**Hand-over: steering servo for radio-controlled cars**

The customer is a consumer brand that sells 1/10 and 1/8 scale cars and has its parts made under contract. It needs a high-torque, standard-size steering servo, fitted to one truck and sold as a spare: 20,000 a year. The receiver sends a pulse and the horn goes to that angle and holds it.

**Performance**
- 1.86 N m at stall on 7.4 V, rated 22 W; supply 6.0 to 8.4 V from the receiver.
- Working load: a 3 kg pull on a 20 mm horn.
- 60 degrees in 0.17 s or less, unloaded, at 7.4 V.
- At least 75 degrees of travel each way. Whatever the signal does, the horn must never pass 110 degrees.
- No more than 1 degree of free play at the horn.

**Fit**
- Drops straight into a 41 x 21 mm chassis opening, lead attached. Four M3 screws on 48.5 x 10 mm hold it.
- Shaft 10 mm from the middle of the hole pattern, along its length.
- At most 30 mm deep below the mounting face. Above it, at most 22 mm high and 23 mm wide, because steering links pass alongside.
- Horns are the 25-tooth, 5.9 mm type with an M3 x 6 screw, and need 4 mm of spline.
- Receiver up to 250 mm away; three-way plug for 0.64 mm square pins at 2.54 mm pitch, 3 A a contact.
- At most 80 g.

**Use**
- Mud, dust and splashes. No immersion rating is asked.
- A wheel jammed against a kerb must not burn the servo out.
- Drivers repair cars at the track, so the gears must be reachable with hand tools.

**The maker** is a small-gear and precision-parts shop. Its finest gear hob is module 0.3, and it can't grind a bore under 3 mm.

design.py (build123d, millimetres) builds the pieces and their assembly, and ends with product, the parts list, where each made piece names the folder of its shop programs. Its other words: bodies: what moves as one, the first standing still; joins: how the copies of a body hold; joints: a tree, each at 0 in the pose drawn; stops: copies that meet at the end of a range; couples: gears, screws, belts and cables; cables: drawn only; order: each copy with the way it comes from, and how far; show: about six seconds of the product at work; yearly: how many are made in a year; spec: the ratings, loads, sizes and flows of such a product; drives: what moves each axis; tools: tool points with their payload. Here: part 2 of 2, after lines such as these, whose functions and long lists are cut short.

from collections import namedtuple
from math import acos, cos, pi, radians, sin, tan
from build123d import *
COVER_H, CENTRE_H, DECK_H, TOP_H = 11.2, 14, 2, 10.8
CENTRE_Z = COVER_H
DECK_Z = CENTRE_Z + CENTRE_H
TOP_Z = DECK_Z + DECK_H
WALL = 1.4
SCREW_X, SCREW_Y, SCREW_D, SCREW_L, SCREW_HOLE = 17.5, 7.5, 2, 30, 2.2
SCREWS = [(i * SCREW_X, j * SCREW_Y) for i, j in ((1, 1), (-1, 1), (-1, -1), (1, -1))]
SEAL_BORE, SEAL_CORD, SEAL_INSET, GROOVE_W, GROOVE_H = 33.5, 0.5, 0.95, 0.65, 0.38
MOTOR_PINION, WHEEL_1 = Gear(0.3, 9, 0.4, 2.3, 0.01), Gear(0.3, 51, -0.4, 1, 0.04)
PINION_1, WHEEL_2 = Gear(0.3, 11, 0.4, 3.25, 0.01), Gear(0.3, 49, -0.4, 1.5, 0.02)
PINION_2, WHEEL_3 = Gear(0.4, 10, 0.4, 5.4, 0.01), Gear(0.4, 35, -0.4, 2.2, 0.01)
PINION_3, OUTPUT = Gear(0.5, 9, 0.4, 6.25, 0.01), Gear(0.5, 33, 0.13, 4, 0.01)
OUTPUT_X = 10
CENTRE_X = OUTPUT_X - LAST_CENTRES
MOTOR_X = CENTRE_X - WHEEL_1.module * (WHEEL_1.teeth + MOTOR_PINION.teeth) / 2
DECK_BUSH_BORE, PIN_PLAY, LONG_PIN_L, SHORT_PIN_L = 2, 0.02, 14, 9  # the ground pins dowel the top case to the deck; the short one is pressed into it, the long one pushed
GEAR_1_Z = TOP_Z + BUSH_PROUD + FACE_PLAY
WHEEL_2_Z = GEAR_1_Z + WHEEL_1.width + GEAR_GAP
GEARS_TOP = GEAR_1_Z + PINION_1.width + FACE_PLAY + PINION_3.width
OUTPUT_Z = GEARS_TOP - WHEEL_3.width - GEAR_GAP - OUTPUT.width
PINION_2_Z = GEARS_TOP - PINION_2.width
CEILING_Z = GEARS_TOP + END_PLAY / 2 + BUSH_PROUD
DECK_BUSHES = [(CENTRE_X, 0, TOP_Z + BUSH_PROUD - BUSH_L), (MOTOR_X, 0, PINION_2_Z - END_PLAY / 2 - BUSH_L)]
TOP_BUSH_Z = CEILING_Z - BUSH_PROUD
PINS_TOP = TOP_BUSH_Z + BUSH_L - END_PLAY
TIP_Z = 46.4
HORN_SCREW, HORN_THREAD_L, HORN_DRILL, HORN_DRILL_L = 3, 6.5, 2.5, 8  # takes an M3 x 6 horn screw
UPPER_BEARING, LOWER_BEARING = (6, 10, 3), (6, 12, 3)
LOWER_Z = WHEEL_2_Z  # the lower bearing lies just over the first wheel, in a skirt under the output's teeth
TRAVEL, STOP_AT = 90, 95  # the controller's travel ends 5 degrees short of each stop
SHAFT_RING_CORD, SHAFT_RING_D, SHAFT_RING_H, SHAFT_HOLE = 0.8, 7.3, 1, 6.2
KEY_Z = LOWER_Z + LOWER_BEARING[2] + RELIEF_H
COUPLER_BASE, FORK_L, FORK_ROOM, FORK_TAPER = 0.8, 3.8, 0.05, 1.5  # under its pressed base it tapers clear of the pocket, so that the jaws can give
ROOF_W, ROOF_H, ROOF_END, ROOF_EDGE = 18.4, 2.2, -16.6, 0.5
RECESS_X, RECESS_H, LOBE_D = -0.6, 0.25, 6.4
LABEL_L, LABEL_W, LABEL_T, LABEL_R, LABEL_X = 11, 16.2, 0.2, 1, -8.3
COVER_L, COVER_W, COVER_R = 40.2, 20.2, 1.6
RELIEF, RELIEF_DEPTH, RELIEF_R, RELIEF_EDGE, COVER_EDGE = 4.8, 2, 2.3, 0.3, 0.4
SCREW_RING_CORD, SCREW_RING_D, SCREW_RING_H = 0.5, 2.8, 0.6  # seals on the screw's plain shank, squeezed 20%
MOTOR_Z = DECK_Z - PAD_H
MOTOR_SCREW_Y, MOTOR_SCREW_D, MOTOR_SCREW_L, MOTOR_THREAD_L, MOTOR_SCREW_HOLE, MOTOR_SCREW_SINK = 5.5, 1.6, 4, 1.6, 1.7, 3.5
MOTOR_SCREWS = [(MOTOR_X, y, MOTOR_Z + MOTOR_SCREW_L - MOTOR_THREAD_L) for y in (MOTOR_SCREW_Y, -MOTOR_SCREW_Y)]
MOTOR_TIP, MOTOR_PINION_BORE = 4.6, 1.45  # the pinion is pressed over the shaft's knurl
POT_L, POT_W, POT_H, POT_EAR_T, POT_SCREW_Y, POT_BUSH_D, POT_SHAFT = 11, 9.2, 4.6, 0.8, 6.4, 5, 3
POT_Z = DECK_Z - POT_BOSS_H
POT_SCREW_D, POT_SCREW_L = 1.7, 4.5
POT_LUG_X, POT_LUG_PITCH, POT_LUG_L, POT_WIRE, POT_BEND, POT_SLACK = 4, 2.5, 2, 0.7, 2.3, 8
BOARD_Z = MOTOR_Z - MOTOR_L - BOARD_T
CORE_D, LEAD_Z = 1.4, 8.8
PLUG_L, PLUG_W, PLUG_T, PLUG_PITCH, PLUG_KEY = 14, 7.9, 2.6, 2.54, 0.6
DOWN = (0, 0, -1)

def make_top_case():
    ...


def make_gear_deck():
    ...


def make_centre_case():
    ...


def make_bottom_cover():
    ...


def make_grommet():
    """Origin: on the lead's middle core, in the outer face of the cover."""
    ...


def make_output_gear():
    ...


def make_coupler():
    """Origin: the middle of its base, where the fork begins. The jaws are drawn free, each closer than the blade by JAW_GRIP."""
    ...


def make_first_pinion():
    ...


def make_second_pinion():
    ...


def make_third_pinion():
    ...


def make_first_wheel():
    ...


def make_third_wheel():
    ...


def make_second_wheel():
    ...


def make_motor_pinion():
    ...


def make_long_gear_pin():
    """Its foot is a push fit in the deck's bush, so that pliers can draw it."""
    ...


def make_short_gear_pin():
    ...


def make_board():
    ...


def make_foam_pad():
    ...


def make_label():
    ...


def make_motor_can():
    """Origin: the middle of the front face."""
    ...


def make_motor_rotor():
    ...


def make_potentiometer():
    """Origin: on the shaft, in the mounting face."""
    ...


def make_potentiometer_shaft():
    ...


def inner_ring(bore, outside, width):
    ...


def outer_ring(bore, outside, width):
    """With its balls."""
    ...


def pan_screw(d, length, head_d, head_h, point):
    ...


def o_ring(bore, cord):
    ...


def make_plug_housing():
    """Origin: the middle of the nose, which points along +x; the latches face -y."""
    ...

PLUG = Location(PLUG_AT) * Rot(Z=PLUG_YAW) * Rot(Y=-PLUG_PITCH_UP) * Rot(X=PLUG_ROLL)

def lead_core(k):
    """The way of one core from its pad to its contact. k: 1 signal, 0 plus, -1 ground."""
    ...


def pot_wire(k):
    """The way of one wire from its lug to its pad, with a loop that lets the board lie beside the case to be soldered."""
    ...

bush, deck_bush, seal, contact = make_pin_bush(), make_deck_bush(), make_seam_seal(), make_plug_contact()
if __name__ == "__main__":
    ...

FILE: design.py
    case_screw, pot_screw = pan_screw(SCREW_D, SCREW_L, 4, 1.6, (1.5, 0.25)), pan_screw(POT_SCREW_D, POT_SCREW_L, 3.2, 1.4, (0.3, 1.4))
    motor_screw, screw_ring = pan_screw(MOTOR_SCREW_D, MOTOR_SCREW_L, 3.2, 1.3, (1.2, 0.2)), o_ring(SCREW_D, SCREW_RING_CORD)
    over = Rot(X=180)
    sunk = GROOVE_H - SEAL_CORD / 2
    assembly = Compound(children=[
        Location((0, 0, CENTRE_Z)) * make_centre_case(),  # Centre case-1
        Location((0, 0, TOP_Z)) * make_top_case(),  # Top case-1
        Location((0, 0, DECK_Z)) * make_gear_deck(),  # Gear deck-1
        Location((0, 0, 0)) * make_bottom_cover(),  # Bottom cover-1
        Location((OUTPUT_X, 0, OUTPUT_Z)) * make_output_gear(),  # Output gear-1
        Location((OUTPUT_X, 0, KEY_Z + FORK_L)) * make_coupler(),  # Coupler-1
        Location((CENTRE_X, 0, GEARS_TOP)) * over * make_third_pinion(),  # Third pinion-1
        Location((CENTRE_X, 0, GEARS_TOP - WHEEL_3.width)) * make_third_wheel(),  # Third wheel-1
        Location((MOTOR_X, 0, PINION_2_Z)) * make_second_pinion(),  # Second pinion-1
        Location((MOTOR_X, 0, WHEEL_2_Z)) * make_second_wheel(),  # Second wheel-1
        Location((CENTRE_X, 0, GEAR_1_Z)) * make_first_pinion(),  # First pinion-1
        Location((CENTRE_X, 0, GEAR_1_Z)) * make_first_wheel(),  # First wheel-1
        Location((MOTOR_X, 0, MOTOR_Z + MOTOR_TIP - MOTOR_PINION.width)) * make_motor_pinion(),  # Motor pinion-1
        Location((CENTRE_X, 0, PINS_TOP - LONG_PIN_L)) * make_long_gear_pin(),  # Long gear pin-1
        Location((MOTOR_X, 0, PINS_TOP - SHORT_PIN_L)) * make_short_gear_pin(),  # Short gear pin-1
        *[Location(place) * deck_bush for place in DECK_BUSHES],  # Deck bush
        Location((CENTRE_X, 0, TOP_BUSH_Z)) * bush,  # Pin bush-1
        Location((MOTOR_X, 0, TOP_BUSH_Z)) * bush,  # Pin bush-2
        Location((OUTPUT_X, 0, CEILING_Z)) * inner_ring(*UPPER_BEARING),  # Upper bearing inner ring-1
        Location((OUTPUT_X, 0, CEILING_Z)) * outer_ring(*UPPER_BEARING),  # Upper bearing outer ring-1
        Location((OUTPUT_X, 0, LOWER_Z)) * inner_ring(*LOWER_BEARING),  # Lower bearing inner ring-1
        Location((OUTPUT_X, 0, LOWER_Z)) * outer_ring(*LOWER_BEARING),  # Lower bearing outer ring-1
        Location((OUTPUT_X, 0, CEILING_Z + UPPER_BEARING[2] + SHAFT_RING_H / 2)) * o_ring(UPPER_BEARING[0], SHAFT_RING_CORD),  # Shaft O-ring-1
        Location((MOTOR_X, 0, MOTOR_Z)) * make_motor_can(),  # Motor can-1
        Location((MOTOR_X, 0, MOTOR_Z)) * make_motor_rotor(),  # Motor rotor-1
        *[Location(place) * motor_screw for place in MOTOR_SCREWS],  # Motor screw
        Location((OUTPUT_X, 0, POT_Z)) * make_potentiometer(),  # Potentiometer-1
        Location((OUTPUT_X, 0, POT_Z)) * make_potentiometer_shaft(),  # Potentiometer shaft-1
        *[Location((OUTPUT_X, y, POT_Z - POT_EAR_T)) * over * pot_screw for y in (POT_SCREW_Y, -POT_SCREW_Y)],  # Potentiometer screw
        Location((0, 0, BOARD_Z)) * make_board(),  # Board-1
        Location((MOTOR_X, 0, WALL)) * make_foam_pad(),  # Foam pad-1
        Location((COVER_L / 2, 0, LEAD_Z)) * make_grommet(),  # Grommet-1
        *[Location((0, 0, z)) * seal for z in (CENTRE_Z - SEAL_CORD / 2, DECK_Z + sunk, TOP_Z - sunk)],  # Seam O-ring
        *[Location((x, y, RELIEF_DEPTH)) * over * case_screw for x, y in SCREWS],  # Case screw
        *[Location((x, y, RELIEF_DEPTH + SCREW_RING_H / 2)) * screw_ring for x, y in SCREWS],  # Screw O-ring
        Location((LABEL_X, 0, TOP_Z + TOP_H + ROOF_H - RECESS_H)) * make_label(),  # Label-1
        PLUG * make_plug_housing(),  # Plug housing-1
        *[PLUG * Pos(0, 0, k * PLUG_PITCH) * contact for k in (1, 0, -1)],  # Plug contact
    ])

GEAR_STEEL, PIN_STEEL = "case-hardening steel 16MnCr5", "bearing steel 100Cr6"
MOTOR = "brushed DC motor 17 x 19.5 with knurled shaft, two M1.6 holes in its face and nylon end bell, to 8.4 V, 2.5 ohm; at 7.4 V 20000 rpm, 3 A and 10 mN m at stall"
POT = "servo potentiometer 5 kilohm linear, 220 degrees"
UPPER, LOWER = "ball bearing MR106ZZ 6x10x3", "ball bearing MR126 6x12x3, open"
JR_PLUG = "servo plug JR type, 3 ways at 2.54, 3 A, crimped on the lead"
UP = [0, 0, 1]


def copies(piece, count):
    return [f"{piece}-{k + 1}" for k in range(count)]


def hinge(name, x, **more):
    return {"name": name, "type": "hinge", "on": "case", "moves": name, "at": [x, 0, OUTPUT_Z], "axis": UP, **more}


def mesh(follows, drive, wheel, its_pinion, between):
    return {"follows": follows, "drive": drive, "ratio": -wheel.teeth / its_pinion.teeth, "between": between}


def put(*names, way=UP, travel=25):
    return {"put": list(names), "from": way, "travel": travel}


product = {
    "name": "High-torque steel-gear RC steering servo, standard size, 25T",
    "yearly": 20000,
    "pieces": {
        "Top case": {"folder": "top_case", "material": "aluminium 6061-T6", "finish": "#1d1d21 anodised aluminium"},
        "Gear deck": {"folder": "gear_deck", "material": "PA6-GF30", "finish": "#9499a0 plastic"},
        "Centre case": {"folder": "centre_case", "material": "aluminium 6063-T6", "finish": "#a9b7bc anodised aluminium"},
        "Bottom cover": {"folder": "bottom_cover", "material": "PA6-GF30", "finish": "#29292d plastic"},
        "Output gear": {"folder": "output_gear", "material": GEAR_STEEL, "finish": "steel"},
        "Third pinion": {"folder": "third_pinion", "material": GEAR_STEEL, "finish": "steel"},
        "Third wheel": {"folder": "third_wheel", "material": GEAR_STEEL, "finish": "steel"},
        "Second pinion": {"folder": "second_pinion", "material": GEAR_STEEL, "finish": "steel"},
        "Second wheel": {"folder": "second_wheel", "material": GEAR_STEEL, "finish": "steel"},
        "First pinion": {"folder": "first_pinion", "material": GEAR_STEEL, "finish": "steel"},
        "First wheel": {"folder": "first_wheel", "material": GEAR_STEEL, "finish": "steel"},
        "Motor pinion": {"folder": "motor_pinion", "material": "brass C360", "finish": "brass"},
        "Pin bush": {"folder": "pin_bush", "material": "brass C360", "finish": "brass"},
        "Deck bush": {"folder": "deck_bush", "material": "brass C360", "finish": "brass"},
        "Coupler": {"folder": "coupler", "material": "acetal (POM)", "finish": "white plastic"},
        "Board": {"folder": "board", "material": "FR4", "finish": "green plastic"},
        "Foam pad": {"folder": "foam_pad", "material": "foam", "finish": "dark grey foam"},
        "Grommet": {"folder": "grommet", "material": "rubber NBR", "finish": "black rubber"},
        "Label": {"folder": "label", "material": "PET", "finish": "#1d1d21 plastic"},
        "Motor can": {"bought": MOTOR, "material": "steel", "finish": "zinc steel", "grams": 13,
                      "threads": [{"male": False, "d": MOTOR_SCREW_D, "pitch": 0.35, "from": [0, y, 0], "to": [0, y, -MOTOR_THREAD_L]} for _, y, _ in MOTOR_SCREWS]},
        "Motor rotor": {"bought": MOTOR, "material": "steel", "finish": "copper", "grams": 6},
        "Potentiometer": {"bought": POT, "material": "PBT-GF30", "finish": "black plastic", "grams": 1},
        "Potentiometer shaft": {"bought": POT, "material": "PBT-GF30", "finish": "black plastic", "grams": 0.3},
        "Upper bearing inner ring": {"bought": UPPER, "material": "bearing steel 100Cr6", "finish": "steel", "grams": 0.25},
        "Upper bearing outer ring": {"bought": UPPER, "material": "bearing steel 100Cr6", "finish": "steel", "grams": 0.5},
        "Lower bearing inner ring": {"bought": LOWER, "material": "bearing steel 100Cr6", "finish": "steel", "grams": 0.35},
        "Lower bearing outer ring": {"bought": LOWER, "material": "bearing steel 100Cr6", "finish": "steel", "grams": 0.9},
        "Long gear pin": {"folder": "long_gear_pin", "material": PIN_STEEL, "finish": "steel"},
        "Short gear pin": {"folder": "short_gear_pin", "material": PIN_STEEL, "finish": "steel"},
        "Motor screw": {"bought": f"ISO7045 M{MOTOR_SCREW_D}x{MOTOR_SCREW_L}", "finish": "zinc steel"},
        "Case screw": {"bought": f"long pan head machine screw M{SCREW_D} x {SCREW_L}, cross recess PH0, nickel plated, with locking patch", "material": "steel", "finish": "nickel", "grams": 0.8,
                       "threads": [{"male": True, "d": SCREW_D, "pitch": 0.4, "from": [0, 0, 8 - SCREW_L], "to": [0, 0, -SCREW_L]}]},
        "Potentiometer screw": {"bought": f"TAPPING {POT_SCREW_D}x{POT_SCREW_L}", "finish": "zinc steel"},
        "Shaft O-ring": {"bought": f"ORING {UPPER_BEARING[0]}x{SHAFT_RING_CORD}", "material": "rubber NBR"},
        "Screw O-ring": {"bought": f"ORING {SCREW_D}x{SCREW_RING_CORD}", "material": "rubber NBR"},
        "Seam O-ring": {"bought": f"O-ring {SEAL_BORE} x {SEAL_CORD} NBR", "material": "rubber NBR", "finish": "black rubber", "grams": 0.03},
        "Plug housing": {"bought": JR_PLUG, "material": "PA6", "finish": "#29292d plastic", "grams": 0.25},
        "Plug contact": {"bought": JR_PLUG, "material": "phosphor bronze", "finish": "gold", "grams": 0.08},
    },
    "bodies": {
        "case": ["Centre case-1"],
        "output": ["Output gear-1", "Coupler-1", "Upper bearing inner ring-1", "Lower bearing outer ring-1", "Potentiometer shaft-1"],
        "third gear": ["Third pinion-1", "Third wheel-1"],
        "second gear": ["Second pinion-1", "Second wheel-1"],
        "first gear": ["First pinion-1", "First wheel-1"],
        "rotor": ["Motor rotor-1", "Motor pinion-1"],
    },
    # A wheel's toothed hole carries the torque; the light press on its pinion's tips centres it, and retaining compound fills the flanks
    "joins": [
        ["Motor pinion-1", "Motor rotor-1", "press"],
        ["First wheel-1", "First pinion-1", "press"],
        ["Second wheel-1", "Second pinion-1", "press"],
        ["Third wheel-1", "Third pinion-1", "press"],
        ["Coupler-1", "Output gear-1", "press"],
        ["Lower bearing inner ring-1", "Gear deck-1", "press"],
        ["Upper bearing outer ring-1", "Top case-1", "press"],
        ["Gear deck-1", "Deck bush-1", "overmould"],
        ["Gear deck-1", "Deck bush-2", "overmould"],
        ["Short gear pin-1", "Deck bush-2", "press"],
        ["Pin bush-1", "Top case-1", "press"],
        ["Pin bush-2", "Top case-1", "press"],
        ["Board-1", "Motor can-1", "solder"],
        ["Foam pad-1", "Bottom cover-1", "glue"],
        ["Label-1", "Top case-1", "glue"],
    ],
    "joints": [
        hinge("output", OUTPUT_X, range=[-TRAVEL, TRAVEL]),
        hinge("third gear", CENTRE_X),
        hinge("second gear", MOTOR_X),
        hinge("first gear", CENTRE_X),
        hinge("rotor", MOTOR_X),
    ],
    "stops": [{"joint": "output", "at": end, "between": ["Output gear-1", "Top case-1"]} for end in (-STOP_AT, STOP_AT)],
    "couples": [
        mesh("third gear", "output", OUTPUT, PINION_3, ["Third pinion-1", "Output gear-1"]),
        mesh("second gear", "third gear", WHEEL_3, PINION_2, ["Second pinion-1", "Third wheel-1"]),
        mesh("first gear", "second gear", WHEEL_2, PINION_1, ["First pinion-1", "Second wheel-1"]),
        mesh("rotor", "first gear", WHEEL_1, MOTOR_PINION, ["Motor pinion-1", "First wheel-1"]),
    ],
    # At 7.4 V, greased: 10 mN m x 323.9 x 0.65 = 2.11 N m, which the current limit holds to 1.86; 20000 rpm / 323.9 = 370 degrees a second, 0.162 s for 60 degrees
    "drives": [{"joint": "output", "by": ["Motor can-1", "Motor rotor-1"], "rated": 0.7, "peak": 1.86, "speed": 370, "brake": False}],
    "tools": [{"on": "Output gear-1", "at": [OUTPUT_X, 0, TIP_Z], "payload_kg": 3}],  # the working load, which acts on the user's horn 20 mm from the axis
    # VBAT: 6.0 to 8.4 V from the receiver, 3 A at most, by the two black cores (22 AWG) to J1. It feeds the
    #   H-bridge Q1 to Q4 (PowerPAK MOSFETs, tracks for 4 A), whose outputs are the motor's own terminals, soldered into the board at M1.
    # +3V3: from the regulator U2, 10 mA, for the controller U1, the current amplifier U3 and, by the outer two of the three wires on J2, the potentiometer.
    # Inputs of U1: the pulse, by the grey core on J1; the wiper, by the middle wire on J2; the motor's current, 0.5 V an ampere, from U3 across the shunt R8.
    # U1 chops the bridge at the limit set at final test, 2.7 to 2.9 A for 1.86 N m, at stall and at reversal alike, folds back to 1 A after 3 s of overload, and shuts off when its own sensor reads 70 C.
    # There is no brake, fan or stop button: without pulses U1 shuts the bridge off.
    "cables": [
        *[{"d": CORE_D, "finish": finish, "through": lead_core(k)} for k, finish in ((1, "#c4bdb8 plastic"), (0, "black plastic"), (-1, "black plastic"))],
        *[{"d": POT_WIRE, "finish": finish, "through": pot_wire(k)} for k, finish in ((1, "black plastic"), (0, "white plastic"), (-1, "red plastic"))],
    ],
    "order": [
        put("Centre case-1"),
        put("Seam O-ring-1", way=DOWN),  # each seam's ring is greased, and holds on its spigot by its own stretch
        {"group": "first gear", "steps": [put("First wheel-1"), put("First pinion-1")]},
        {"group": "motor", "steps": [put("Motor can-1", "Motor rotor-1"), put("Motor pinion-1")]},
        {"group": "deck", "steps": [
            put(*copies("Deck bush", 2)), put("Gear deck-1"),
            put("@first gear", way=[0, -1, 0]), put("Long gear pin-1", "Short gear pin-1"),  # the short pin is pressed against an anvil under the hood; the long one is pushed in, and grease holds it
            put("Lower bearing inner ring-1", "Lower bearing outer ring-1"),
            put("@motor", way=DOWN), put(*copies("Motor screw", 2)),
            put("Potentiometer-1", "Potentiometer shaft-1", way=DOWN), put(*copies("Potentiometer screw", 2), way=DOWN),  # it comes with its wires
            put("Seam O-ring-2", way=DOWN)]},
        put("@deck", travel=30),  # the motor slides into its cradle with heat paste
        {"group": "second gear", "steps": [put("Second wheel-1"), put("Second pinion-1")]},
        put("@second gear"),
        {"group": "output", "steps": [put("Output gear-1"), put("Coupler-1", way=DOWN)]},  # pressed flush with the pocket's mouth, which leaves room for its gate's stub
        put("@output"),
        {"group": "third gear", "steps": [put("Third pinion-1"), put("Third wheel-1")]},
        put("@third gear"),
        put("Seam O-ring-3"),
        {"group": "top", "steps": [
            put("Top case-1"), put(*copies("Pin bush", 2), way=DOWN), put("Shaft O-ring-1", way=DOWN),
            put("Upper bearing inner ring-1", "Upper bearing outer ring-1", way=DOWN)]},
        put("@top"),  # the shaft's ring is greased, and slides over the spline and up the lead-in
        put("Board-1", way=DOWN),  # lead and potentiometer wires are soldered in while it lies beside the case; the motor's terminals then from the open side
        put("Grommet-1", way=DOWN),  # it comes on the lead, and its taper finds the cover's notch
        put("Plug housing-1", *copies("Plug contact", 3)),
        {"group": "cover", "steps": [put("Bottom cover-1"), put("Foam pad-1"), put(*copies("Screw O-ring", 4), way=DOWN)]},
        put("@cover", way=DOWN),
        put(*copies("Case screw", 4), way=DOWN, travel=35),  # crosswise, to 0.15 N m
        put("Label-1"),
    ],
    "show": [
        {"move": {"output": 45}, "seconds": 0.8},
        {"move": {"output": -45}, "seconds": 1.2},
        {"move": {"output": TRAVEL}, "seconds": 1.4},
        {"move": {"output": -TRAVEL}, "seconds": 1.8},
        {"move": {"output": 0}, "seconds": 1},
    ],
    "spec": {
        "grams": 70,
        "size": [None, None, TIP_Z],
        "mates": [["Output gear-1", f"M{HORN_SCREW}"]],
        "volts": 7.4,
        "watts": 22,
        "loads": [{"joint": "output", "newton_metres": 1.86}],
    },
}
